**Background**

Building sites, workshops and event crews feed machines and distribution boxes through five-core rubber cable. They need a rewirable straight plug for three-phase supply: 32 A, 400 V, 50 Hz, 3P+N+E, 6h, to IEC 60309-2. It is sold without cable. An electrician fits it, often outdoors, and must be able to rewire it on site.

**Goals**

- Accept flexible cores of 2.5 to 6 mm², stripped 14 mm. Terminals bear 1.2 N·m.
- Accept cables 11 to 22 mm across and hold them against 100 N. The cable entry bears 4 N·m of tightening.
- Open with ordinary screwdrivers, with under 30 N of release force. Fingers alone, or a 4 N·m twist, must not open it. No small piece may come loose during rewiring.
- Bear 150 N of push or pull on the contacts together, and 150 N on the lid catch.
- Contacts warm by 50 K at most at 32 A.

**Constraints**

- 200,000 a year.
- Socket face: shroud 63.4 mm outside, at least 55.6 mm clear inside; the socket's insert enters 45 mm.
- Pins: four of 6 mm and an earth of 8 mm, 0 to 0.075 mm under size, 45 mm long, 72° apart on a 30.3 mm circle, earth at six o'clock.
- Key at six o'clock: 6 mm wide, at least 3 mm high.
- Lid catch at twelve o'clock: 4 to 7 mm wide, top 44 to 46 mm above the axis, top rear edge 59 to 60 mm behind the shroud's floor, at least 8 mm deep.
- Between poles: clearance 5.5 mm, creepage 6.3 mm.
- IP44 when wired and mated.
- Insulation must be self-extinguishing.
- Within 180 mm long, 95 mm high and 90 mm wide; at most 340 g.

# The design

### What the socket fixes and what the hand adds

The socket fixes the front 45 mm, the key and the lid catch. What remains is to hold five contacts, let an electrician reach them, and close and seal the rear round any cable from 11 to 22 mm.

Three loads size the pieces. The contacts see 150 N together, or 30 N each. The lid puts 150 N on a catch that stands far off the axis. Tightening the cable entry at 4 N·m gives a thrust of about 4 / (0.2 × 0.05) = 400 N on a 50 mm thread, with a torque factor of 0.2.

### Splitting the body across, not along

Two half shells would lay the wiring open, but their seams would run the plug's whole length, through the shroud and the cable seal. I split the body across instead, just behind the shroud's floor. The front body carries the contacts and the housing slides back along the cable, so one round joint needs sealing.

Long screws could hold that joint, but they are small pieces to drop on a site. A 40° bayonet has none. Three lugs on the front body run behind 3.5 mm ledges in the housing, with 0.2 mm of play. They overlap by about 1.26 mm over some 34 mm of length, so 150 N of pull gives 150 / 43 = 3.5 MPa on average.

An O-ring, 62 x 2, lies behind the bayonet, so the windows that form the ledges stay outside the seal. It is squeezed about 15% and greased, because the housing turns on it.

### A latch that only a blade can reach

The bayonet must not turn back by itself. A pawl on the front body, 20 mm long and 2.2 mm thick, springs about 1.35 mm into a groove inside the housing's rim and blocks the opening turn end-on. At 4 N·m it carries 4 / 0.0336 = 119 N. Buckling is estimated at 230 N for moist polyamide with the tip held by friction, still to be tested.

A 3.5 x 2 mm slot in the underside admits a 3 mm blade. Pressing the pawl clear takes about 3 × 3000 × 4.1 × 1.35 / 20³ = 6 N at its tip, and a little more where the blade touches. The strain is about 1.1%, which suits unfilled polyamide.

### Contacts that float but cannot turn

Pins moulded into the floor would be rigid, and five of them would have to meet five sprung sleeves exactly. Mine are loose in the floor by about 0.17 mm a side. Each has a shoulder behind the 2.6 mm floor and a barrel in a pocket of a separate carrier. Pulling the plug loads the floor; pushing it loads the carrier and its three screws, about 67 N on the top one and 41 N on each of the others.

Pin and terminal are one piece of brass, so there is no joint between them. A line pin of 5.96 mm has 27.9 mm² and carries 1.15 A/mm². Its barrel is 10 mm across with a 4.5 mm bore, which leaves 2.75 mm of wall for the M4 threads. At 1.2 N·m a screw presses with 1.2 / (0.2 × 0.004) = 1500 N. Over about 22 mm² of thread that is 68 MPa in shear, about a third of what free-cutting brass bears (some 200 MPa). Ahead of the bore, where there is no thread, the barrel is turned down to save weight.

The terminal screws face outward. The first sits 16.8 mm behind the shoulder, so a 6 mm driver shaft just clears the end of the front body's spigot. Slots in the carrier pass the shaft but not the 8 mm heads, so backed-out screws stay in.

The carrier is glass-filled polyamide, for stiffness under the thrust. Its screws stand in three of the five gaps between the poles, so it fits one way only.

### Gripping and sealing an 11 to 22 mm cable

One squeezed rubber bush would have to close from 22 to 11 mm, filling 285 mm² of its own passage. A saddle clamp grips but does not seal. I separate the two jobs and drive both with one nut.

The nut's cone, at 54° to the axis, bends eight fingers inward. Friction and the fingers' stiffness aside, it turns 400 N of thrust into 400 / tan 54° = 290 N on the sheath. The same thrust squeezes the rim of an EPDM seal from 4.3 to 3.6 mm. The seal's lip has a 10 mm hole and rings that tear out to 12.6, 15.2 and 17.8 mm. Changing rings at cables of 13.5, 16 and 19 mm keeps the lip's stretch between 5 and 35%.

Between the carrier and the seal's seat lie 32 mm in which the cores spread to the pin circle.

### The lid catch

The catch is a 6 mm wide rib on the housing with hollow sides, so that no thick lump is moulded. With the lid's load 3 mm below its top, the web alone, without the frame round it, sees about 25 MPa at its weakest section.

### Making 200,000 a year

Front body, housing, grip and nut are injection moulded in self-extinguishing PA6, and the carrier in its glass-filled grade. General draft is 0.6°. Slides form the bayonet lugs, pawl, ring groove, windows and external thread. The nut's threaded core unscrews, so the chamber behind the thread stays within the thread's crests.

The seal is moulded rubber. The pins are turned and bored from bar of the barrel's size, then cross-drilled and tapped. Ten M4 x 8 terminal screws, three 2.9 x 9.5 tapping screws and the O-ring are bought.

### Order of assembly

1. Start two screws in each pin.
2. Load the pins into the carrier, heads outward.
3. Put this insert into the front body and drive the three carrier screws.
4. Grease the O-ring and stretch it into its groove.
5. Put the seal in the housing's neck, snap in the grip and start the nut.
6. Push the housing on and twist until the latch clicks.
7. Gauge the pins and test the insulation.

### Check against the brief

- **Volume:** not shown yet. Every made piece is moulded or turned, which suits the quantity, but machine times for a million pins a year, and cycle times and cavities for the mouldings, must be worked out.
- **Shroud:** met outside, at 63.4 mm at the mouth. The bore is 55.6 mm at the floor and widens forward. That is the limit itself, with nothing left for moulding tolerance, so the bore must be drawn wider by that tolerance before release.
- **Insertion of 45 mm:** met. The floor is 46 mm deep and bare. Rings of 1.5 mm round the line pins would lengthen the surface path but leave 44.5 mm, 0.5 mm too little, unless the socket's face is relieved there. The bare floor already gives at least 30.3 × sin 36° − 7.3 = 10.5 mm between the edges of the pin holes.
- **Pins:** diameters and circle met, at 5.96 and 7.96 mm on 30.3 mm. The length is 45 mm with the shoulders seated, but end play lets a pushed pin slip back to 44.7 mm, which is to be tested in a socket. Those 0.3 mm stay open: the carrier must take up the end play, or the buyer be asked to allow it.
- **Key:** met, 6 mm wide and 5.9 mm high.
- **Lid catch:** met; 6 mm wide, top at 45.4 mm, over 12 mm deep above the nut. Its rear edge is 59.5 mm behind the floor with the housing pressed forward, as the lid presses it; the closure's play can take it to 59.7 mm when nothing does. Set at 60 mm, it would miss by 0.2 mm with that play.
- **Clearance and creepage:** met. The closest barrels are 7.3 mm apart, and about 6.9 mm with all play taken up.
- **Terminals:** met by calculation for 1.2 N·m. The bore is 16 mm deep, and the screw tips reach within 0.7 mm of its far wall to clamp small cores.
- **Temperature rise:** to be tested.
- **Cable range:** to be tested. An 11 mm cable should use about 4.8 of the nut's 6.4 mm of travel, which leaves 1.6 mm for the sheath to give.
- **Cable pull of 100 N:** to be tested. It needs a friction of at least 100 / 290 = 0.345 at the jaws. If the nut's cone rubs at 0.2, which acts like 11.3° more of angle, only 400 / tan 65.3° = 184 N reaches the sheath and the jaws need 0.54. Bending the fingers takes a share of that, which must be worked out for an 11 mm cable; if too little is left, the jaws need teeth or the cone a smaller angle.
- **Tightening at 4 N·m:** to be tested.
- **150 N on the contacts:** to be tested. The floor is estimated at up to 16 MPa.
- **150 N on the catch:** the rib holds by calculation, at about 25 MPa where moist PA6 yields at about 40 MPa; the housing's wall under it is to be tested.
- **Opening:** release force met by calculation, well under 30 N. Fingers cannot reach the pawl, and nothing small comes loose but the seal's torn-out rings, which are waste. The 4 N·m twist is to be tested.
- **IP44:** to be tested, wired and mated.
- **Self-extinguishing insulation:** met by the V0 grades.
- **Size:** met, 162 mm long with the nut slack, 84.1 mm high and 77.4 mm wide.
- **Mass:** met by calculation, 331 g against 340 g. The five brass pins weigh about 134 g of that. I keep the barrels thick for their threads, but the solid part of each, between shoulder and bore, is turned down to its pin's 6 or 8 mm over a length of 8 mm. That saves (4 × 50.3 + 44.8) × 8 × 0.0085 = 16.7 g, without which the plug would weigh 348 g, and costs one more cut a pin. The 331 g are less than 3% under the limit, so finished plugs must be weighed.

design.py (build123d, millimetres) builds the pieces and their assembly, and ends with product, the parts list, where each made piece names the folder of its shop programs. Its other words: bodies: what moves as one, the first standing still; joins: how the copies of a body hold; joints: a tree, each at 0 in the pose drawn; after: joints that move first; holds_by: the pair that keeps a setting, or hand, or load; stops: copies that meet at the end of a range; followers: pushed along until they touch; order: each copy with the way it comes from, and how far; show: about six seconds of the product at work; stands: false if it is held, hung or bolted down; comes_out: pulls right out; limbs: a latch, tab or flap that bends as part of its piece; yearly: how many are made in a year; spec: the ratings, loads, sizes and flows of such a product; turn: leaves its place by turning; tools: tool points with their payload; tolerances: datums, sizes and fits that matter, by piece.

FILE: design.py
"""Rewirable industrial plug, IEC 60309-2: 32 A, 400 V, 3P+N+E, 6h, IP44.

Every moulding has the plug's axis as its Z, pointing to the cable, and +Y toward the lug.
Names that end in _Z are stations along that axis, counted from the shroud's mouth.
"""
import math

from build123d import *


DRAFT = 0.6
PLAY = 0.2  # a side, between mouldings
FAR = 45  # a radius clear of the rim

# Plug face to IEC 60309-2, 32 A, 3P+N+E, 6h
SHROUD_R, BORE_R, FLOOR_Z = 63.4 / 2, 55.6 / 2, 46
PIN_CIRCLE_R, PIN_D, EARTH_D, TIP_Z = 30.3 / 2, 6, 8, 1
POLES = 5
EARTH_ANGLE, *LINE_ANGLES = [270 + 360 / POLES * k for k in range(POLES)]
PIN_UNDER = 0.04  # pins are cut to the middle of the standard's band, 0 to 0.075 under
KEY_W, KEY_R, KEY_Z = 6, 37.6, 0.8
LUG_W, LUG_R, LUG_Z = 6, 45.4, FLOOR_Z + 59.5  # the socket's lid catches here: E1 and L3

# Front body
BAND_Z, WAIST_R, WAIST_Z, ROOT_R, ROOT_Z = 11.5, 30.3, (19.5, 39), 31.2, 42
KEY_L, KEY_PLATE, KEY_WEB = 12.4, 1.6, 4
PANEL_Y, PANEL_Z, PANEL_DEPTH = (-14, 15), (17, 36.5), 0.25
MARK_D, MARK_R, MARK_DEPTH = 6.5, 21.3, 0.15
FLANGE_R, SEAT_Z = 35.5, 50
BACK_Z = 48.6  # back of the floor
PIN_FLOAT = 0.15  # a side
SPIGOT_R, SPIGOT_BORE_R, SPIGOT_Z = 33.3, 30.3, 62
BOSS_D, BOSS_H, BOSS_ROOT, PILOT_D = 6.4, 8.5, 0.8, 2.3
BOSS_CIRCLE_R, BOSS_GAPS = 23.5, (0, 2, 4)  # in three of the five gaps between the poles, so the carrier fits one way only

# Twist closure: lugs of the front body run in behind ledges, which are moulded through the rim's windows
WINDOW_Z, BROW_R, BROW_ARC_R, BROW_Z = (53.5, 57), 38.9, 31, 59.5
BRIDGE, TOP_WINDOW = 2.5, 10  # half widths
SIDE_WINDOWS = ((-7, -0.5), (-19.5, -10.5))  # heights
LEDGE_R, LEDGE_INSET, STOP_W, CAM_LAP, RAMP_L, RAMP_H = 34.2, 0.3, 2.5, 0.8, 2.5, 0.4
TWIST, TWIST_FREE, SLIDE_BACK = 40, 35.5, 45

# Latch: a pawl on the spigot springs into a groove inside the rim; only a screwdriver, through a slot, reaches it
PAWL_X, PAWL_Y, PAWL_L, PAWL_T, PAWL_ANGLE, PAWL_Z, PAWL_FOOT = 12, -31, 20, 2.2, 9, (51.4, 56.2), 4
SLIT, FLAT_WALL, BACKLASH, LATCH_SWING = 1, 1.5, 0.4, 5
SLOT_X, SLOT_Z = (-7, -3.5), (52.6, 54.6)  # for a 3 mm blade

# Joint ring, behind the windows and the latch: soft (50 Shore A), squeezed 15% and silicone-greased, since the housing turns on it
ORING_BORE, ORING_CORD, SQUEEZE, ORING_Z, ORING_GROOVE_W = 62, 2, 0.3, 59.7, 2.6
JOINT_R, JOINT_END_Z, LEAD_IN = 33.5, 68, 1.6

# Housing
RIM_R, RIM_Z, RIM_LAND, CREASE_R, CREASE_Z, BELLY_R, BELLY_Z = 38.7, 48.8, 3, 37.9, 62, 32.8, 84
THROAT_R, THROAT_Z, WALL = 20.5, 103, 2.6
COLLAR_R, COLLAR_Z, NOTCH_W, NOTCH_DEPTH = 27.5, (110, 112.3), 3.2, 2.4
LUG_TOP, LUG_KNEE, LUG_TOE, LUG_HEEL, LUG_FRAME = 3.8, (38.4, 99.3), (27, 92), (26, 107.9), 1.3
LUG_WEB, LUG_WEB_LEAN = 2, 3.6  # the web between the pockets thickens toward its root
THREAD_D, THREAD_PITCH, NECK_BORE_R, NECK_Z, SEAL_SEAT_R = 50, 2.5, 21.5, 134, 15.5
RIB_W, RIB_R, RIB_L, RIBS = 2.8, 20.3, 20, 4  # keys that keep the cable grip from turning

# Pins and terminals
TIP_ROUND, EARTH_TIP_ROUND = 1.3, 1.6
BARREL_D, EARTH_BARREL_D, BARREL_L, EDGE = 10, 11, 29, 0.3
SHANK_ALONG = (2, 10)  # from the shoulder; here the barrel is only as thick as its pin, to save brass
WIRE_D, WIRE_DEPTH, WIRE_MOUTH_D, DRILL_POINT = 4.5, 16, 5.1, 118  # for 2.5 to 6 mm2 stripped 14
SCREW_D, SCREW_PITCH, SCREW_L, HEAD_D, HEAD_H = 4, 0.7, 8, 8, 3.1  # ISO 7045
SCREW_PLACES = (16.8, 25)  # from the barrel's shoulder
SCREW_OPEN, SCREW_SHUT = 4.2, 0.7  # from the tip to the bore's far wall

# Contact carrier
CARRIER_R, CARRIER_WALL, CARRIER_BASE, END_PLAY, GATE_FLAT_R = 30, 1.6, 2, 0.3, 29.2
LIP, DRIVER_SLOT, SLOT_DRAFT, ENTRY_D, FUNNEL_D, HAT_TOP, WEB_T = 1.3, 6, 2.2, 7.4, 9, 2, 1.5
FIX_D, FIX_L, FIX_HEAD_D, FIX_HEAD_H = 2.9, 9.5, 5.5, 2.4

# Gland, for cables of 11 to 22
NUT_Z, NUT_AF, NUT_HEX_L, NUT_BLEND, NUT_R = 118.7, 56.4, 13.5, 2, 27.9
FLUTE_R, FLUTE_FLOOR_R, GROOVE_R, GROOVE_FLOOR_R, GROOVES = 5.8, 28.3, 6, 27.1, 12
STRIP_Y, STRIP_ALONG, STRIP_DEPTH, POCKET_W, POCKET_DEPTH = (10.5, 19.5), (3, 7.5), 0.25, 1.6, 1
NUT_L, NUT_WALL, NUT_THREAD_L, CABLE_R, CONE_ANGLE = 43.2, 2.8, 29, 11.3, 54
NUT_CHAMBER_R = 23.5  # within the thread's crests, so that the mould's core can unscrew
GRIP_R, GRIP_L, GRIP_PLATE, GRIP_SKIRT, GRIP_FLAT_R, BARB_R, BARB_W, BARB_L = 21.3, 42, 2.8, 1.1, 20.9, 22.2, 6, 3
FINGERS, FINGER_R, FINGER_T, FINGER_GAP, FINGER_SWING = 8, (20, 19.6), (2.2, 3.5), (5.4, 6.3), 12.8  # root and tip
SPINE_W, SPINE_R, SPINE_FROM = 2.2, 12.4, 14  # a rib inside each finger keeps it from buckling under the nut's thrust
NOSE, JAW_R, JAW_ALONG = 1.4, (11.2, 11.8), (39.5, 44)  # the jaw's face lies under the nose, so the cone can't roll it over
SEAL_RIM_R, SEAL_T, SEAL_GAP = (18, 19.8), 4.3, 3.6  # the rim free, as it is drawn, and squeezed by the nut
SEAL_WALL, SEAL_CUP_R, SEAL_L, TEAR_W, TEAR_T = 2, 16.8, 9, 0.9, 0.6
SEAL_HOLES = (10, 12.6, 15.2, 17.8)  # rings tear out for cables over 13.5, 16 and 19

CARRIER_L = BARREL_L + END_PLAY + CARRIER_BASE
NUT_TRAVEL = NUT_Z - COLLAR_Z[1]
CAM_END = TOP_WINDOW + CAM_LAP
ORING_SEAT_R = JOINT_R - ORING_CORD + SQUEEZE
FLAT_Y, FLAT_Z = PAWL_Y + SLIT + FLAT_WALL, PAWL_Z[1] + SLIT + FLAT_WALL  # the spigot's wall steps in behind the pawl
PAWL = Pos(PAWL_X, PAWL_Y) * Rot(0, 0, 180 + PAWL_ANGLE)  # x runs along the pawl, y outward from its inner face
GRIP_ROOT = SEAL_GAP + GRIP_PLATE


def lean(length, angle=DRAFT):
    return length * math.tan(math.radians(angle))


def nut_cone(r, wall=0):
    """Height in the nut, at radius r, of the cone that touches the fingers' noses, or of one so much wall outside it."""
    nose_z = COLLAR_Z[1] + GRIP_L - NOSE - NUT_Z
    return nose_z + (NOSE + wall) / math.sin(math.radians(CONE_ANGLE)) + lean(FINGER_R[1] - NOSE - r, 90 - CONE_ANGLE)


def outline(*corners):
    """A face from its corners; a third number rounds that corner."""
    with BuildSketch() as face:
        Polygon(*[corner[:2] for corner in corners], align=None)
        for u, v, radius in [corner for corner in corners if len(corner) == 3]:
            fillet(face.vertices().sort_by_distance((u, v, 0))[0], radius)
    return face.sketch


def turned(*corners):
    """The section of (r, z) corners, revolved about Z."""
    with BuildPart() as body:
        with BuildSketch(Plane.XZ):
            add(outline(*corners))
        revolve(axis=Axis.Z)
    return body.part


def span(first, second):
    """The corners of a rectangle over two ranges."""
    return [(first[0], second[0]), (first[1], second[0]), (first[1], second[1]), (first[0], second[1])]


def prism(plane, corners, length, taper=0):
    with BuildPart() as body:
        with BuildSketch(plane):
            add(outline(*corners))
        extrude(amount=length, taper=taper)
    return body.part


def poles():
    """Angle, pin and barrel of each contact, earth first."""
    return [(EARTH_ANGLE, EARTH_D, EARTH_BARREL_D), *[(angle, PIN_D, BARREL_D) for angle in LINE_ANGLES]]


def pole_place(angle, z=0):
    return Rot(0, 0, angle) * Pos(PIN_CIRCLE_R, 0, z)


def boss_places(z=0):
    return [Rot(0, 0, EARTH_ANGLE + 360 / POLES * (gap + 0.5)) * Pos(BOSS_CIRCLE_R, 0, z) for gap in BOSS_GAPS]


def pawl_pocket():
    """The room in the spigot in which the pawl bends."""
    corners = span((-FAR, PAWL_Y + SLIT), (PAWL_Z[0] - SLIT, PAWL_Z[1] + SLIT))
    return prism(Plane.YZ.offset(PAWL_X), corners, -PAWL_L - 2 * PAWL_FOOT, -DRAFT)


def make_front_body():
    front, back = WINDOW_Z[0] + PLAY, WINDOW_Z[1] - 2 * PLAY
    groove = (ORING_Z - ORING_GROOVE_W / 2, ORING_Z + ORING_GROOVE_W / 2)
    with BuildPart() as cams:  # three bayonet lugs with lead-in ramps
        for plane, low, high, length in ((Plane.YZ.offset(-FAR), SIDE_WINDOWS[1][0] - CAM_LAP, SIDE_WINDOWS[0][1] + CAM_LAP, 2 * FAR),
                                         (Plane.XZ.offset(-FAR), -CAM_END, CAM_END, FAR / 2)):
            add(prism(plane, [(low, front + RAMP_H), (low + RAMP_L, front), (high - RAMP_L, front), (high, front + RAMP_H), (high, back), (low, back)], length))
        add(prism(Plane.XY.offset(SEAT_Z), span((PAWL_X, PAWL_X + PAWL_FOOT), (PAWL_Y - PAWL_T, 0)), PAWL_Z[1] - SEAT_Z))  # and the pawl's foot
        add(turned(*span((SPIGOT_R - 1, FLANGE_R), (SEAT_Z, SPIGOT_Z))), mode=Mode.INTERSECT)
    with BuildPart() as flat:
        Cylinder(SPIGOT_BORE_R + 1, 2 * FLAT_Z)
        add(prism(Plane.XY.offset(BACK_Z), span((-FAR, FAR), (-FAR, FLAT_Y)), FLAT_Z - BACK_Z, DRAFT), mode=Mode.INTERSECT)
    with BuildPart() as panel:  # rating panel
        add(prism(Plane.YZ, [(*corner, 1.5) for corner in span(PANEL_Y, PANEL_Z)], FAR))
        Cylinder(WAIST_R - PANEL_DEPTH, 2 * FLOOR_Z, mode=Mode.SUBTRACT)
    with BuildPart() as body:
        add(turned((BORE_R + lean(FLOOR_Z), 0, 0.8), (SHROUD_R, 0, 1.2), (SHROUD_R, BAND_Z, 6), (WAIST_R, WAIST_Z[0], 20),
                   (WAIST_R, WAIST_Z[1], 4), (ROOT_R, ROOT_Z, 3), (ROOT_R, FLOOR_Z, 0.4), (FLANGE_R, FLOOR_Z + lean(FLANGE_R - ROOT_R, 3), 0.7),
                   (FLANGE_R, SEAT_Z), (SPIGOT_R, SEAT_Z, 0.4), (SPIGOT_R, groove[0]), (ORING_SEAT_R, groove[0], 0.3), (ORING_SEAT_R, groove[1], 0.3),
                   (SPIGOT_R, groove[1]), (SPIGOT_R, SPIGOT_Z, 0.5), (SPIGOT_BORE_R + lean(SPIGOT_Z - BACK_Z), SPIGOT_Z),
                   (SPIGOT_BORE_R, BACK_Z, 0.3), (0, BACK_Z), (0, FLOOR_Z), (BORE_R, FLOOR_Z, 0.5)))
        add(panel.part, mode=Mode.SUBTRACT)
        # key: a web between two plates
        for width, tip, start, length in ((KEY_W, KEY_R, 0, KEY_PLATE), (KEY_WEB, KEY_R - PLAY, 0, KEY_L), (KEY_W, KEY_R, KEY_L - KEY_PLATE, KEY_PLATE)):
            with BuildSketch(Plane.XY.offset(KEY_Z + start)), Locations((0, width / 2 - tip)):
                Circle(width / 2)
                Rectangle(width, tip - width / 2 - WAIST_R, align=(Align.CENTER, Align.MIN))
            extrude(amount=length)
        # floor: ejector pads, pin holes
        with Locations((0, 0, FLOOR_Z)), PolarLocations(MARK_R, POLES, EARTH_ANGLE + 180 / POLES):
            Cylinder(MARK_D / 2, 2 * MARK_DEPTH, mode=Mode.SUBTRACT)
        for angle, pin, _ in poles():
            with Locations(pole_place(angle, FLOOR_Z)):
                Cylinder(pin / 2 + PIN_FLOAT, 10, mode=Mode.SUBTRACT)
        with Locations(*boss_places(BACK_Z)):  # blind bosses for the carrier's screws, close to the shroud's wall
            add(turned((PILOT_D / 2 - lean(BOSS_H), 0), (BOSS_D / 2, -1), (BOSS_D / 2 + 1, 0), (BOSS_D / 2, 0, BOSS_ROOT),
                       (BOSS_D / 2 - lean(BOSS_H), BOSS_H, 0.4), (PILOT_D / 2, BOSS_H)))
        add(flat.part)
        add(pawl_pocket(), mode=Mode.SUBTRACT)
        add(cams.part)
        pawl = [(-1, PAWL_Z[0]), (PAWL_L, PAWL_Z[0] + lean(PAWL_L)), (PAWL_L, PAWL_Z[1] - lean(PAWL_L)), (-1, PAWL_Z[1])]
        add(PAWL * prism(Plane.XZ, pawl, -PAWL_T))
    return body.part


def rim_windows():
    with BuildPart() as cores:
        for heights in SIDE_WINDOWS:
            add(prism(Plane.YZ.offset(-FAR), span(heights, WINDOW_Z), 2 * FAR))
        for side in (-1, 1):
            add(prism(Plane.XZ, span((side * BRIDGE, side * TOP_WINDOW), WINDOW_Z), -FAR))
        Cylinder(SPIGOT_R, 2 * SPIGOT_Z, mode=Mode.SUBTRACT)
    return cores.part


def latch_grooves():
    """One groove locks the pawl; a wider one lets it in while the lugs are free of the ledges."""
    depth, floor = PAWL_Z[1] + 2 * PLAY - RIM_Z, PAWL_T + 1.5 * PLAY
    with BuildPart() as grooves:
        for wall, ramp in ((0, 0), (TWIST, TWIST_FREE)):
            corners = [(wall, PAWL_L + BACKLASH, 0), (wall, PAWL_L + BACKLASH, floor), (ramp, PAWL_L - 0.5, floor), (ramp, PAWL_L / 2, floor)]
            add(prism(Plane.XY.offset(RIM_Z), [tuple((Rot(0, 0, -turn) * PAWL * Pos(u, v)).position)[:2] for turn, u, v in corners], depth, DRAFT))
    return grooves.part


def latch_slot():
    return prism(Plane.XZ.offset(FLANGE_R), span(SLOT_X, SLOT_Z), FAR)


def neck_windows():
    """The cable grip's barbs catch in these, and are pressed back through them."""
    edge, half = COLLAR_Z[1] + GRIP_ROOT + PLAY, BARB_W / 2 + 2 * PLAY
    with BuildPart() as windows:
        add(prism(Plane.YZ.offset(-FAR), span((-half, half), (edge - BARB_L - 2 * PLAY, edge)), 2 * FAR))
        Cylinder(NECK_BORE_R - PLAY, 2 * NECK_Z, mode=Mode.SUBTRACT)
    return windows.part


def make_housing():
    mouth, depth = FLANGE_R + PLAY, WINDOW_Z[1] - SEAT_Z
    with BuildPart() as ledges:
        seat, ledge_t = Plane.XY.offset(SEAT_Z), WINDOW_Z[0] - SEAT_Z
        for low, high in SIDE_WINDOWS:
            add(prism(seat, span((-FAR, FAR), (low + LEDGE_INSET, high - LEDGE_INSET)), ledge_t, -DRAFT))
        for side in (-1, 1):
            add(prism(seat, span((side * (BRIDGE + LEDGE_INSET), side * (TOP_WINDOW - LEDGE_INSET)), (SPIGOT_BORE_R - 1, FAR)), ledge_t, -DRAFT))
        for side, turn in ((-1, 0), (1, -TWIST)):  # stops for the top lug, shut and open
            with Locations(Rot(0, 0, turn)):
                add(prism(seat, span((side * (CAM_END + lean(depth)), side * (CAM_END + STOP_W)), (SPIGOT_BORE_R - 1, FAR)), depth, -DRAFT))
        add(turned((LEDGE_R + 0.4, SEAT_Z), (mouth + 1, SEAT_Z), (mouth + 1, WINDOW_Z[1]), (LEDGE_R, WINDOW_Z[1]),
                   (LEDGE_R + lean(depth), SEAT_Z + 1)), mode=Mode.INTERSECT)  # bevelled where the joint ring passes
    with BuildPart() as brows:  # a crescent behind each pair of windows
        dip = math.degrees(math.asin((SIDE_WINDOWS[0][1] + SIDE_WINDOWS[1][0]) / 2 / RIM_R))
        with Locations(*[Rot(0, 0, angle) * Pos(BROW_R - BROW_ARC_R, 0) for angle in (dip, 90, 180 - dip)]):
            add(turned((0, WINDOW_Z[1]), (BROW_ARC_R, WINDOW_Z[1], 0.3), (BROW_ARC_R, BROW_Z, 1), (BROW_ARC_R - 2, CREASE_Z), (0, CREASE_Z)))
        Cylinder(mouth + 1, 2 * BELLY_Z, mode=Mode.SUBTRACT)
    with BuildPart() as keys:  # pointed, to find the grip's notches
        foot, half = COLLAR_Z[1], RIB_W / 2
        with PolarLocations(0, RIBS, 180 / RIBS):
            add(prism(Plane.YZ, [(-half, foot), (half, foot), (half - lean(RIB_L), foot + RIB_L - 2), (0, foot + RIB_L, 0.4),
                                 (lean(RIB_L) - half, foot + RIB_L - 2)], NECK_BORE_R + 1))
        add(turned((0, foot), (RIB_R, foot), (RIB_R + lean(RIB_L), foot + RIB_L), (0, foot + RIB_L)), mode=Mode.SUBTRACT)
    with BuildPart() as lug:
        foot = THROAT_R - WALL
        with BuildSketch(Plane.YZ):
            add(outline((LUG_R, LUG_Z, 0.7), (LUG_R, LUG_Z - LUG_TOP, 0.7), (*LUG_KNEE, 25), LUG_TOE, (foot, LUG_TOE[1]),
                        (foot, COLLAR_Z[0] + 1), (LUG_HEEL[0] - 3, COLLAR_Z[0] + 1), (*LUG_HEEL, 4)))
        extrude(amount=LUG_W / 2, both=True)
        fillet([edge for edge in lug.edges() if abs(edge.center().X) > 1 and edge.center().Y > LUG_TOE[0]], 0.35)
        with BuildSketch(Plane.YZ.rotated((0, 0, LUG_WEB_LEAN)).offset(LUG_WEB / 2 + lean(LUG_R, LUG_WEB_LEAN))):
            add(outline((LUG_R - LUG_FRAME, LUG_Z - LUG_FRAME), (LUG_R - LUG_FRAME, LUG_Z - LUG_TOP + LUG_FRAME), (LUG_KNEE[0], LUG_KNEE[1] + 1.6, 25),
                        (LUG_TOE[0], LUG_TOE[1] + 1.8), (foot, LUG_TOE[1] + 1.8), (foot, LUG_HEEL[1] - 0.4)))
        pocket = extrude(amount=LUG_W, dir=(1, 0, 0), mode=Mode.SUBTRACT)
        add(mirror(pocket, about=Plane.YZ, mode=Mode.PRIVATE), mode=Mode.SUBTRACT)
        add(turned((0, BELLY_Z), (BELLY_R - WALL / 2, BELLY_Z - 0.5), (THROAT_R - WALL / 2, THROAT_Z - 0.4), (THROAT_R - WALL / 2, NECK_Z), (0, NECK_Z)), mode=Mode.SUBTRACT)
    with BuildPart() as body:
        neck, ridge_r, ridge_z = THREAD_D / 2, SEAL_RIM_R[0] - PLAY, COLLAR_Z[1] + SEAL_GAP - SEAL_WALL  # the seal's rim hooks over the ridge
        add(turned((mouth + lean(WINDOW_Z[1] - RIM_Z), RIM_Z), (mouth, WINDOW_Z[1]), (LEDGE_R, WINDOW_Z[1]), (JOINT_R, WINDOW_Z[1] + LEAD_IN),
                   (JOINT_R - lean(JOINT_END_Z - WINDOW_Z[1]), JOINT_END_Z), (BELLY_R - WALL, BELLY_Z - 0.9, 17), (THROAT_R - WALL, THROAT_Z - 0.8, 10),
                   (THROAT_R - WALL - 0.1, COLLAR_Z[0], 0.5), (SEAL_SEAT_R, COLLAR_Z[0]),
                   (SEAL_SEAT_R, ridge_z, 0.4), (ridge_r, ridge_z, 0.3), (ridge_r, COLLAR_Z[1]),
                   (NECK_BORE_R, COLLAR_Z[1], 0.3), (NECK_BORE_R + lean(NECK_Z - COLLAR_Z[1]), NECK_Z, 0.5),
                   (neck - 1.2, NECK_Z), (neck, NECK_Z - 1.2), (neck, COLLAR_Z[1]), (COLLAR_R, COLLAR_Z[1], 0.3), (COLLAR_R, COLLAR_Z[0], 0.5),
                   (THROAT_R, COLLAR_Z[0], 1.5), (THROAT_R, THROAT_Z, 7.5), (BELLY_R, BELLY_Z, 20), (CREASE_R, CREASE_Z),
                   (RIM_R, RIM_Z + RIM_LAND), (RIM_R, RIM_Z, 0.8)))
        for feature in (ledges, brows, lug, keys):
            add(feature.part)
        for cut in (rim_windows(), latch_grooves(), latch_slot(), neck_windows()):
            add(cut, mode=Mode.SUBTRACT)
        notch = [(COLLAR_R - NOTCH_DEPTH, 0), (COLLAR_R + NOTCH_DEPTH, -NOTCH_W), (COLLAR_R + NOTCH_DEPTH, NOTCH_W)]
        add(prism(Plane.XY.offset(COLLAR_Z[0] - 1), notch, 4), mode=Mode.SUBTRACT)
    return body.part


def make_pin(d, barrel_d, tip):
    """A contact pin with its terminal barrel; z = 0 is the shoulder."""
    reach, contact, wire, barrel = BACK_Z - TIP_Z, (d - PIN_UNDER) / 2, WIRE_D / 2, barrel_d / 2
    floor, mouth = BARREL_L - WIRE_DEPTH, WIRE_MOUTH_D / 2
    with BuildPart() as pin:
        add(turned((0, -reach), (contact, -reach, tip), (contact, 0), (barrel - EDGE, 0), (barrel, EDGE), (barrel, SHANK_ALONG[0]),
                   (d / 2, SHANK_ALONG[0]), (d / 2, SHANK_ALONG[1]), (barrel, SHANK_ALONG[1]), (barrel, BARREL_L - EDGE),
                   (barrel - EDGE, BARREL_L), (mouth, BARREL_L), (wire, BARREL_L - mouth + wire), (wire, floor),
                   (0, floor - lean(wire, 90 - DRILL_POINT / 2))))
        with BuildSketch(Plane.YZ), Locations(*[(0, z) for z in SCREW_PLACES]):  # two M4 holes into the conductor's bore
            Circle(SCREW_D / 2)
        extrude(amount=barrel_d, mode=Mode.SUBTRACT)
    return pin.part


def make_line_pin():
    return make_pin(PIN_D, BARREL_D, TIP_ROUND)


def make_earth_pin():
    return make_pin(EARTH_D, EARTH_BARREL_D, EARTH_TIP_ROUND)


def towers(wall, length, radius):
    """The five pockets round barrels and screw heads, grown by wall and ending at radius."""
    grow = wall + PLAY + lean(BARREL_L)
    with BuildPart() as body:
        for angle, _, barrel in poles():
            with BuildSketch(), Locations(pole_place(angle)):
                Circle(barrel / 2 + grow)
                Rectangle(20, HEAD_D + 2 * grow, align=(Align.MIN, Align.CENTER))
            extrude(amount=length, taper=DRAFT)
        Cone(radius, radius - lean(CARRIER_L), CARRIER_L, align=(Align.CENTER, Align.CENTER, Align.MIN), mode=Mode.INTERSECT)
    return body.part


def carrier_pockets():
    """Pockets and screwdriver slots; the lips between them keep the screws captive."""
    with BuildPart() as pockets:
        add(towers(0, BARREL_L + END_PLAY, CARRIER_R - LIP))
        with BuildSketch(), PolarLocations(CARRIER_R - LIP, POLES, EARTH_ANGLE):
            Rectangle(6, DRIVER_SLOT + 2 * lean(BARREL_L, SLOT_DRAFT))
        extrude(amount=BARREL_L + END_PLAY, taper=SLOT_DRAFT)
    return pockets.part


def carrier_relief():
    """Room for the flat in the spigot's bore."""
    depth = FLAT_Z + 2 * PLAY - BACK_Z
    return prism(Plane.XY, span((-PIN_CIRCLE_R, PIN_CIRCLE_R), (-SPIGOT_R, FLAT_Y + PLAY + lean(depth, 3))), depth, 3)


def make_contact_carrier():
    hat, top, web = BOSS_D / 2 + PLAY, BOSS_H + HAT_TOP, WEB_T / 2
    with BuildPart() as carrier:
        add(turned((0, 0), (CARRIER_R, 0), (CARRIER_R - lean(CARRIER_BASE), CARRIER_BASE), (0, CARRIER_BASE)))
        split(bisect_by=Plane.XZ.offset(-GATE_FLAT_R))  # keeps the gate's vestige off the spigot's bore
        add(towers(CARRIER_WALL, CARRIER_L, CARRIER_R))
        # a star and a ring of webs lead the pins' thrust to the hats over the bosses
        with BuildSketch():
            Circle(BOSS_CIRCLE_R + web)
            Circle(BOSS_CIRCLE_R - web, mode=Mode.SUBTRACT)
        extrude(amount=top - 1, taper=DRAFT)
        with BuildSketch(), PolarLocations(0, POLES, EARTH_ANGLE):
            Rectangle(PIN_CIRCLE_R, WEB_T, align=(Align.MIN, Align.CENTER))
        extrude(amount=top - 1, taper=DRAFT)
        with Locations(*boss_places()):
            add(turned((0, 0), (hat + CARRIER_WALL, 0), (hat + CARRIER_WALL - lean(top), top, 0.8), (0, top)))
            add(turned((0, 0), (hat + BOSS_ROOT, 0), (hat, BOSS_ROOT), (hat - lean(BOSS_H), BOSS_H), (FIX_D / 2 + PLAY, BOSS_H),
                       (FIX_D / 2 + PLAY, top), (0, top)), mode=Mode.SUBTRACT)
        for cut in (carrier_pockets(), carrier_relief()):
            add(cut, mode=Mode.SUBTRACT)
        with Locations((0, 0, CARRIER_L)), PolarLocations(PIN_CIRCLE_R, POLES, EARTH_ANGLE):
            CounterSinkHole(ENTRY_D / 2, FUNNEL_D / 2, CARRIER_BASE + 1, 90)
    return carrier.part


def grip_bore():
    """The (r, z) corners of the grip's inside, from the fingers' roots to the jaws' edge."""
    return [(FINGER_R[0] - FINGER_T[0], GRIP_ROOT), (FINGER_R[1] - FINGER_T[1], JAW_ALONG[0], 1), (JAW_R[0], JAW_ALONG[0])]


def grip_notches():
    """Room for the neck's keys."""
    with BuildPart() as notches:
        with BuildSketch(), PolarLocations(RIB_R - 2 * PLAY, RIBS, 180 / RIBS):
            Rectangle(3, RIB_W + 4 * PLAY, align=(Align.MIN, Align.CENTER))
        extrude(amount=GRIP_ROOT + 1, taper=2)
    return notches.part


def make_cable_grip():
    skirt, root, (low, high) = GRIP_R - GRIP_SKIRT, GRIP_ROOT, [gap / 2 for gap in FINGER_GAP]
    with BuildPart() as barbs:
        add(turned((skirt + PLAY, root - BARB_L), (GRIP_R - PLAY, root - BARB_L), (BARB_R, root - 0.5), (BARB_R, root), (GRIP_R - PLAY, root)))
        Box(2 * FAR, BARB_W, 2 * GRIP_L, mode=Mode.INTERSECT)
    with BuildPart() as spines:
        with BuildSketch(Plane.XY.offset(JAW_ALONG[0])), PolarLocations(JAW_R[0], FINGERS):
            Rectangle(FINGER_R[0] - JAW_R[0], SPINE_W, align=(Align.MIN, Align.CENTER))
        extrude(amount=SPINE_FROM - JAW_ALONG[0], taper=DRAFT)
        add(turned((FINGER_R[1] - 1, SPINE_FROM), (FINGER_R[1] - 1, JAW_ALONG[0]), (SPINE_R, JAW_ALONG[0]), (FINGER_R[0] - FINGER_T[0], SPINE_FROM)), mode=Mode.INTERSECT)
    with BuildPart() as grip:
        add(turned(*grip_bore(), (JAW_R[1], JAW_ALONG[1], 0.5), (JAW_R[1] + 1.5, JAW_ALONG[1]), (FINGER_R[1] - 2 * NOSE, GRIP_L), (FINGER_R[1] - 0.05, GRIP_L, NOSE),
                   (FINGER_R[0], root, 0.6), (GRIP_R, root), (GRIP_R - lean(root, 1), 0, 0.3), (skirt, 0), (skirt, SEAL_GAP),
                   (FINGER_R[0] - FINGER_T[0] + lean(GRIP_PLATE, 2), SEAL_GAP)))
        with PolarLocations(0, FINGERS, 180 / FINGERS):
            add(prism(Plane.YZ, [(-low, root, 1), (low, root, 1), (high, JAW_ALONG[1]), (-high, JAW_ALONG[1])], FAR), mode=Mode.SUBTRACT)
        split(bisect_by=Plane((0, GRIP_FLAT_R, root), z_dir=(0, -1, lean(1))))  # keeps the gate's vestige off the neck's bore
        add(spines.part)
        add(barbs.part)
        add(grip_notches(), mode=Mode.SUBTRACT)
    return grip.part


def make_cable_seal():
    """A thick rim, shut in between neck and grip, and a cup whose floor has tear-out rings."""
    (inner, outer), web, floor, hole = SEAL_RIM_R, SEAL_GAP - SEAL_WALL, SEAL_L - SEAL_WALL, SEAL_HOLES[0] / 2
    tears = [corner for d in SEAL_HOLES[:0:-1] for corner in ((d / 2 + TEAR_W / 2, SEAL_L), (d / 2, floor + TEAR_T), (d / 2 - TEAR_W / 2, SEAL_L))]
    return turned((inner, web), (inner, 0, 0.5), (outer, 0, 0.5), (outer, SEAL_T, 0.5), (inner, SEAL_T, 0.5), (inner, SEAL_GAP), (SEAL_CUP_R, SEAL_GAP, 0.5),
                  (SEAL_CUP_R - PLAY, SEAL_L, 2), *tears, (hole, SEAL_L, 0.5), (hole, floor), (SEAL_CUP_R - PLAY - SEAL_WALL, floor, 0.8),
                  (SEAL_CUP_R - SEAL_WALL, web, 0.5))


def nut_marks():
    """The shallow strips on two flats, and the pocket at the end of the upper one."""
    with BuildPart() as marks:
        for side, depth, heights in ((1, STRIP_DEPTH, STRIP_Y), (-1, STRIP_DEPTH, [-y for y in STRIP_Y]), (1, POCKET_DEPTH, (STRIP_Y[1] - POCKET_W, STRIP_Y[1]))):
            with BuildPart():
                add(prism(Plane.YZ, span(heights, STRIP_ALONG), FAR))
                split(bisect_by=Plane.YZ.rotated((0, 0, 30 * side)).offset(NUT_AF / 2 - lean(STRIP_ALONG[1]) - depth))
    return marks.part


def make_gland_nut():
    thread, corner = THREAD_D / 2, NUT_AF / math.sqrt(3)
    shoulder, end = NUT_R - lean(nut_cone(NUT_R, NUT_WALL)), lean(nut_cone(0, NUT_WALL) - NUT_L, CONE_ANGLE)
    with BuildPart() as hexagon:
        with BuildSketch() as flats:
            RegularPolygon(corner, 6)
            with PolarLocations(FLUTE_FLOOR_R + FLUTE_R, 6):
                Circle(FLUTE_R, mode=Mode.SUBTRACT)
            fillet(flats.vertices(), 0.8)
        extrude(amount=NUT_HEX_L + NUT_BLEND, taper=DRAFT)
        add(turned((thread + 1, 0), (corner, 0), (corner, NUT_HEX_L - 2), (NUT_R - 1, NUT_HEX_L + NUT_BLEND), (thread + 1, NUT_HEX_L + NUT_BLEND)), mode=Mode.INTERSECT)
    with BuildPart() as nut:
        add(turned((thread + 0.8, 0), (NUT_R, 0), (shoulder, nut_cone(shoulder, NUT_WALL), 8), (end, NUT_L, 1), (CABLE_R, NUT_L, 1),
                   (CABLE_R, nut_cone(CABLE_R)), (NUT_CHAMBER_R - 0.1, nut_cone(NUT_CHAMBER_R - 0.1), 2), (NUT_CHAMBER_R, NUT_THREAD_L),
                   (thread, NUT_THREAD_L), (thread, 0.8)))
        with Locations((0, 0, NUT_HEX_L)), PolarLocations(GROOVE_FLOOR_R + GROOVE_R, GROOVES):
            Cone(GROOVE_R, GROOVE_R + lean(NUT_L), NUT_L, align=(Align.CENTER, Align.CENTER, Align.MIN), mode=Mode.SUBTRACT)
        add(hexagon.part)
        add(nut_marks(), mode=Mode.SUBTRACT)
    return nut.part


def make_joint_ring():  # stretched onto its groove's floor
    with BuildPart() as ring:
        Torus(ORING_SEAT_R + ORING_CORD / 2, ORING_CORD / 2)
    return ring.part


def pan_screw(d, length, head_d, head_h, tip_d, point):
    with BuildPart() as screw:
        add(turned((0, -length), (tip_d / 2, -length), (d / 2, point - length), (d / 2, 0), (head_d / 2, 0), (head_d / 2, head_h, head_h * 0.6), (0, head_h)))
        with BuildSketch(Plane.XY.offset(head_h)):
            Rectangle(d, d / 4)
            Rectangle(d / 4, d)
        extrude(amount=-head_h * 0.6, mode=Mode.SUBTRACT)
    return screw.part


def make_terminal_screw():
    return pan_screw(SCREW_D, SCREW_L, HEAD_D, HEAD_H, 3.1, 0.5)


def make_carrier_screw():
    return pan_screw(FIX_D, FIX_L, FIX_HEAD_D, FIX_HEAD_H, 0.6, 2.3)


PLUG = Plane(origin=(0, 0, RIM_R), x_dir=(-1, 0, 0), z_dir=(0, 1, 0)).location
SCREWS = [PLUG * pole_place(angle, BACK_Z + z) * Pos(SCREW_L + SCREW_OPEN - WIRE_D / 2, 0, 0) * Rot(0, 90, 0)
          for angle, _, _ in poles() for z in SCREW_PLACES]

if __name__ == "__main__":
    line_pin, terminal_screw, carrier_screw = make_line_pin(), make_terminal_screw(), make_carrier_screw()
    assembly = Compound(children=[
        PLUG * make_front_body(),  # Front body-1
        PLUG * pole_place(EARTH_ANGLE, BACK_Z) * make_earth_pin(),  # Earth pin-1
        *[PLUG * pole_place(angle, BACK_Z) * line_pin for angle in LINE_ANGLES],  # Line pin
        *[place * terminal_screw for place in SCREWS],  # Terminal screw
        PLUG * Pos(0, 0, BACK_Z) * make_contact_carrier(),  # Contact carrier-1
        *[PLUG * place * carrier_screw for place in boss_places(BACK_Z + BOSS_H + HAT_TOP)],  # Carrier screw
        PLUG * Pos(0, 0, ORING_Z) * make_joint_ring(),  # Joint ring-1
        PLUG * make_housing(),  # Housing-1
        PLUG * Pos(0, 0, COLLAR_Z[1]) * make_cable_seal(),  # Cable seal-1
        PLUG * Pos(0, 0, COLLAR_Z[1]) * make_cable_grip(),  # Cable grip-1
        PLUG * Pos(0, 0, NUT_Z) * make_gland_nut(),  # Gland nut-1
    ])


def at(z, r=0, angle=0):
    """A point of the plug in the product's frame."""
    return list((PLUG * Rot(0, 0, angle) * Pos(r, 0, z)).position)


def finger_limb(k):
    """A finger of the cable grip bends inward about its root."""
    turn = Rot(0, 0, 360 * k / FINGERS)
    corners = [(turn * Pos(r, side * (lean(r, 180 / FINGERS) - gap / 2))).position
               for r, gap in ((JAW_R[0] - 0.5, FINGER_GAP[1] - 1), (FINGER_R[0] - 2, 0), (GRIP_R + 1, FINGER_GAP[1] - 1)) for side in (-1, 1)]
    xs, ys = [c.X for c in corners], [c.Y for c in corners]
    hinge = PLUG * turn * Pos(FINGER_R[0] - FINGER_T[0] / 2, 0, COLLAR_Z[1] + GRIP_ROOT)
    return {"name": f"finger {k + 1}", "of": "Cable grip-1", "box": [[min(xs), min(ys), GRIP_ROOT + 1], [max(xs), max(ys), JAW_ALONG[1] + 1]],
            "at": list(hinge.position), "axis": list(-hinge.y_axis.direction), "range": [0, FINGER_SWING]}


FORWARD, REARWARD = [0, -1, 0], [0, 1, 0]
PINS = ["Earth pin-1", *[f"Line pin-{k + 1}" for k in range(len(LINE_ANGLES))]]
TERMINALS = [(f"terminal {k + 1}", f"Terminal screw-{k + 1}", PINS[k // 2], place.position, place.z_axis.direction) for k, place in enumerate(SCREWS)]
NUT_TIGHT, NUT_OFF = 360 * NUT_TRAVEL / THREAD_PITCH, -360 * (NECK_Z - NUT_Z + 1) / THREAD_PITCH
SCREW_TIGHT = 360 * (SCREW_OPEN - SCREW_SHUT) / SCREW_PITCH
NECK_THREAD = {"male": True, "d": THREAD_D, "pitch": THREAD_PITCH, "from": [0, 0, NECK_Z], "to": [0, 0, COLLAR_Z[1]]}
NUT_THREAD = {"male": False, "d": THREAD_D, "pitch": THREAD_PITCH, "from": [0, 0, 0], "to": [0, 0, NUT_THREAD_L]}
CARRIER_SCREWS = [f"Carrier screw-{k + 1}" for k in range(len(BOSS_GAPS))]
RED, GREY = "#d23237 plastic", "#dddbd9 plastic"

product = {
    "name": "CEE plug 32 A 5-pole 400 V",
    "yearly": 200000,
    "pieces": {
        "Front body": {"folder": "front_body", "material": "PA6 V0", "finish": RED},
        "Housing": {"folder": "housing", "material": "PA6 V0", "finish": RED, "threads": [NECK_THREAD]},
        "Line pin": {"folder": "line_pin", "material": "brass C360", "finish": "brass"},
        "Earth pin": {"folder": "earth_pin", "material": "brass C360", "finish": "brass"},
        "Contact carrier": {"folder": "contact_carrier", "material": "PA6-GF30 V0", "finish": "black plastic"},
        "Cable grip": {"folder": "cable_grip", "material": "PA6 V0", "finish": GREY},
        "Cable seal": {"folder": "cable_seal", "material": "rubber EPDM", "finish": "black rubber"},
        "Gland nut": {"folder": "gland_nut", "material": "PA6 V0", "finish": GREY, "threads": [NUT_THREAD]},
        "Joint ring": {"bought": f"ORING {ORING_BORE}x{ORING_CORD}", "material": "rubber EPDM"},
        "Terminal screw": {"bought": f"ISO7045 M{SCREW_D}x{SCREW_L}"},
        "Carrier screw": {"bought": f"TAPPING {FIX_D}x{FIX_L}"},
    },
    "bodies": {
        "front": ["Front body-1", "Contact carrier-1", "Joint ring-1", *CARRIER_SCREWS, *PINS],
        "housing": ["Housing-1", "Cable seal-1", "Cable grip-1"],
        "nut": ["Gland nut-1"],
        **{name: [screw] for name, screw, *_ in TERMINALS},
    },
    "joins": [["Cable grip-1", "Housing-1", "snap"]],
    "joints": [
        # The latch is pressed in only to start the opening turn, and rides along the rim by itself on closing
        # The slide has no end: the housing comes right off, or runs back along the cable
        {"name": "closure", "type": "turn-slide", "on": "front", "moves": "housing", "at": at(SEAT_Z), "axis": REARWARD,
         "range": {"turn": [0, TWIST], "slide": [0, SLIDE_BACK]}, "after": {"latch": LATCH_SWING, "closure.turn": TWIST}, "comes_out": True,
         "holds_by": ["latch", "Housing-1"]},
        {"name": "gland", "type": "screw", "on": "housing", "moves": "nut", "at": at(NUT_Z), "axis": FORWARD, "pitch": THREAD_PITCH,
         "range": [NUT_OFF, NUT_TIGHT], "comes_out": True},
        *[{"name": name, "type": "screw", "on": "front", "moves": name, "at": list(head), "axis": list(-out), "pitch": SCREW_PITCH,
           "range": [0, SCREW_TIGHT]} for name, _, _, head, out in TERMINALS],
    ],
    "limbs": [
        {"name": "latch", "of": "Front body-1", "box": [[PAWL_X - PAWL_L - SLIT, -FAR, PAWL_Z[0] - SLIT / 2], [PAWL_X - 0.5, PAWL_Y + SLIT / 2, PAWL_Z[1] + SLIT / 2]],
         "at": list((PLUG * PAWL * Pos(0, PAWL_T / 2, sum(PAWL_Z) / 2)).position), "axis": FORWARD, "range": [0, LATCH_SWING]},
        *[finger_limb(k) for k in range(FINGERS)],
    ],
    "followers": [{"joint": f"finger {k + 1}", "between": [f"finger {k + 1}", "Gland nut-1"], "toward": -1} for k in range(FINGERS)],
    "stops": [
        {"joint": "closure.turn", "at": 0, "between": ["Housing-1", "Front body-1"]},
        {"joint": "closure.turn", "at": TWIST, "between": ["Housing-1", "Front body-1"]},
        # These are the stops of the empty plug; wired, the sheath stops the nut and the conductors the screws
        {"joint": "gland", "at": NUT_TIGHT, "between": ["Gland nut-1", "Housing-1"]},
        *[{"joint": name, "at": SCREW_TIGHT, "between": [screw, pin]} for name, screw, pin, *_ in TERMINALS],
    ],
    "order": [
        *[{"group": f"contact {k + 1}", "steps": [{"put": [pin]}, *[{"put": [screw], "from": list(out), "travel": 8} for _, screw, owner, _, out in TERMINALS if owner == pin]]}
          for k, pin in enumerate(PINS)],
        {"group": "insert", "steps": [{"put": ["Contact carrier-1"]}, *[{"put": [f"@contact {k + 1}"], "from": FORWARD, "travel": 35} for k in range(POLES)]]},
        {"put": ["Front body-1"]},
        {"put": ["@insert"], "from": REARWARD, "travel": 65},
        *[{"put": [screw], "from": REARWARD, "travel": 35} for screw in CARRIER_SCREWS],
        {"put": ["Joint ring-1"], "from": REARWARD, "travel": 25},
        {"group": "rear", "steps": [
            {"put": ["Housing-1"]},
            {"put": ["Cable seal-1"], "from": REARWARD, "travel": 35},
            {"put": ["Cable grip-1"], "from": REARWARD, "travel": 25},
            {"put": ["Gland nut-1"], "from": REARWARD, "travel": 45},
        ]},
        {"put": ["@rear"], "turn": {"at": at(SEAT_Z), "axis": REARWARD, "angle": TWIST}, "from": REARWARD, "travel": 35},
    ],
    "show": [
        {"move": {"latch": LATCH_SWING}, "seconds": 0.3},
        {"move": {"closure.turn": TWIST}, "seconds": 0.6},
        {"move": {"closure.slide": SLIDE_BACK}, "seconds": 0.8},
        {"move": {name: SCREW_TIGHT / 2 for name, *_ in TERMINALS}, "seconds": 1.4},
        {"move": {"closure.slide": 0}, "seconds": 0.8},
        {"move": {"closure.turn": 0}, "seconds": 0.6},
        {"move": {"latch": 0}, "seconds": 0.2},
        {"move": {"gland": NUT_TIGHT}, "seconds": 1.5},
    ],
    "stands": False,  # it is held, or hangs in its socket
    "tolerances": {name: {"features": [{"at": [(d - PIN_UNDER) / 2, 0, -BARREL_L], "size": "js10", "ra": 0.8}]}
                   for name, d in (("Line pin", PIN_D), ("Earth pin", EARTH_D))},
    "spec": {
        # IP44 holds only wired and plugged in, and 10 kA only behind the socket's 32 A fuse
        "volts": 400, "amps": 32, "hz": 50, "ka": 10, "watts_lost": 2, "ip": 44, "grams": 331, "size": [2 * RIM_R, NUT_Z + NUT_L, RIM_R + LUG_R],
        "mates": [["Front body-1", "CEE 32 5 plug"]],
        "loads": [*[{"on": pin, "newtons": 150 / len(PINS), "way": REARWARD} for pin in PINS],
                  {"on": "Housing-1", "newtons": 150, "way": FORWARD, "at": at(LUG_Z, LUG_R - 3, 90)},
                  {"joint": "gland", "newton_metres": 4}],
        "swap": {"pull": REARWARD, "grip": "Housing-1", "live": True, "tools": False},
    },
}
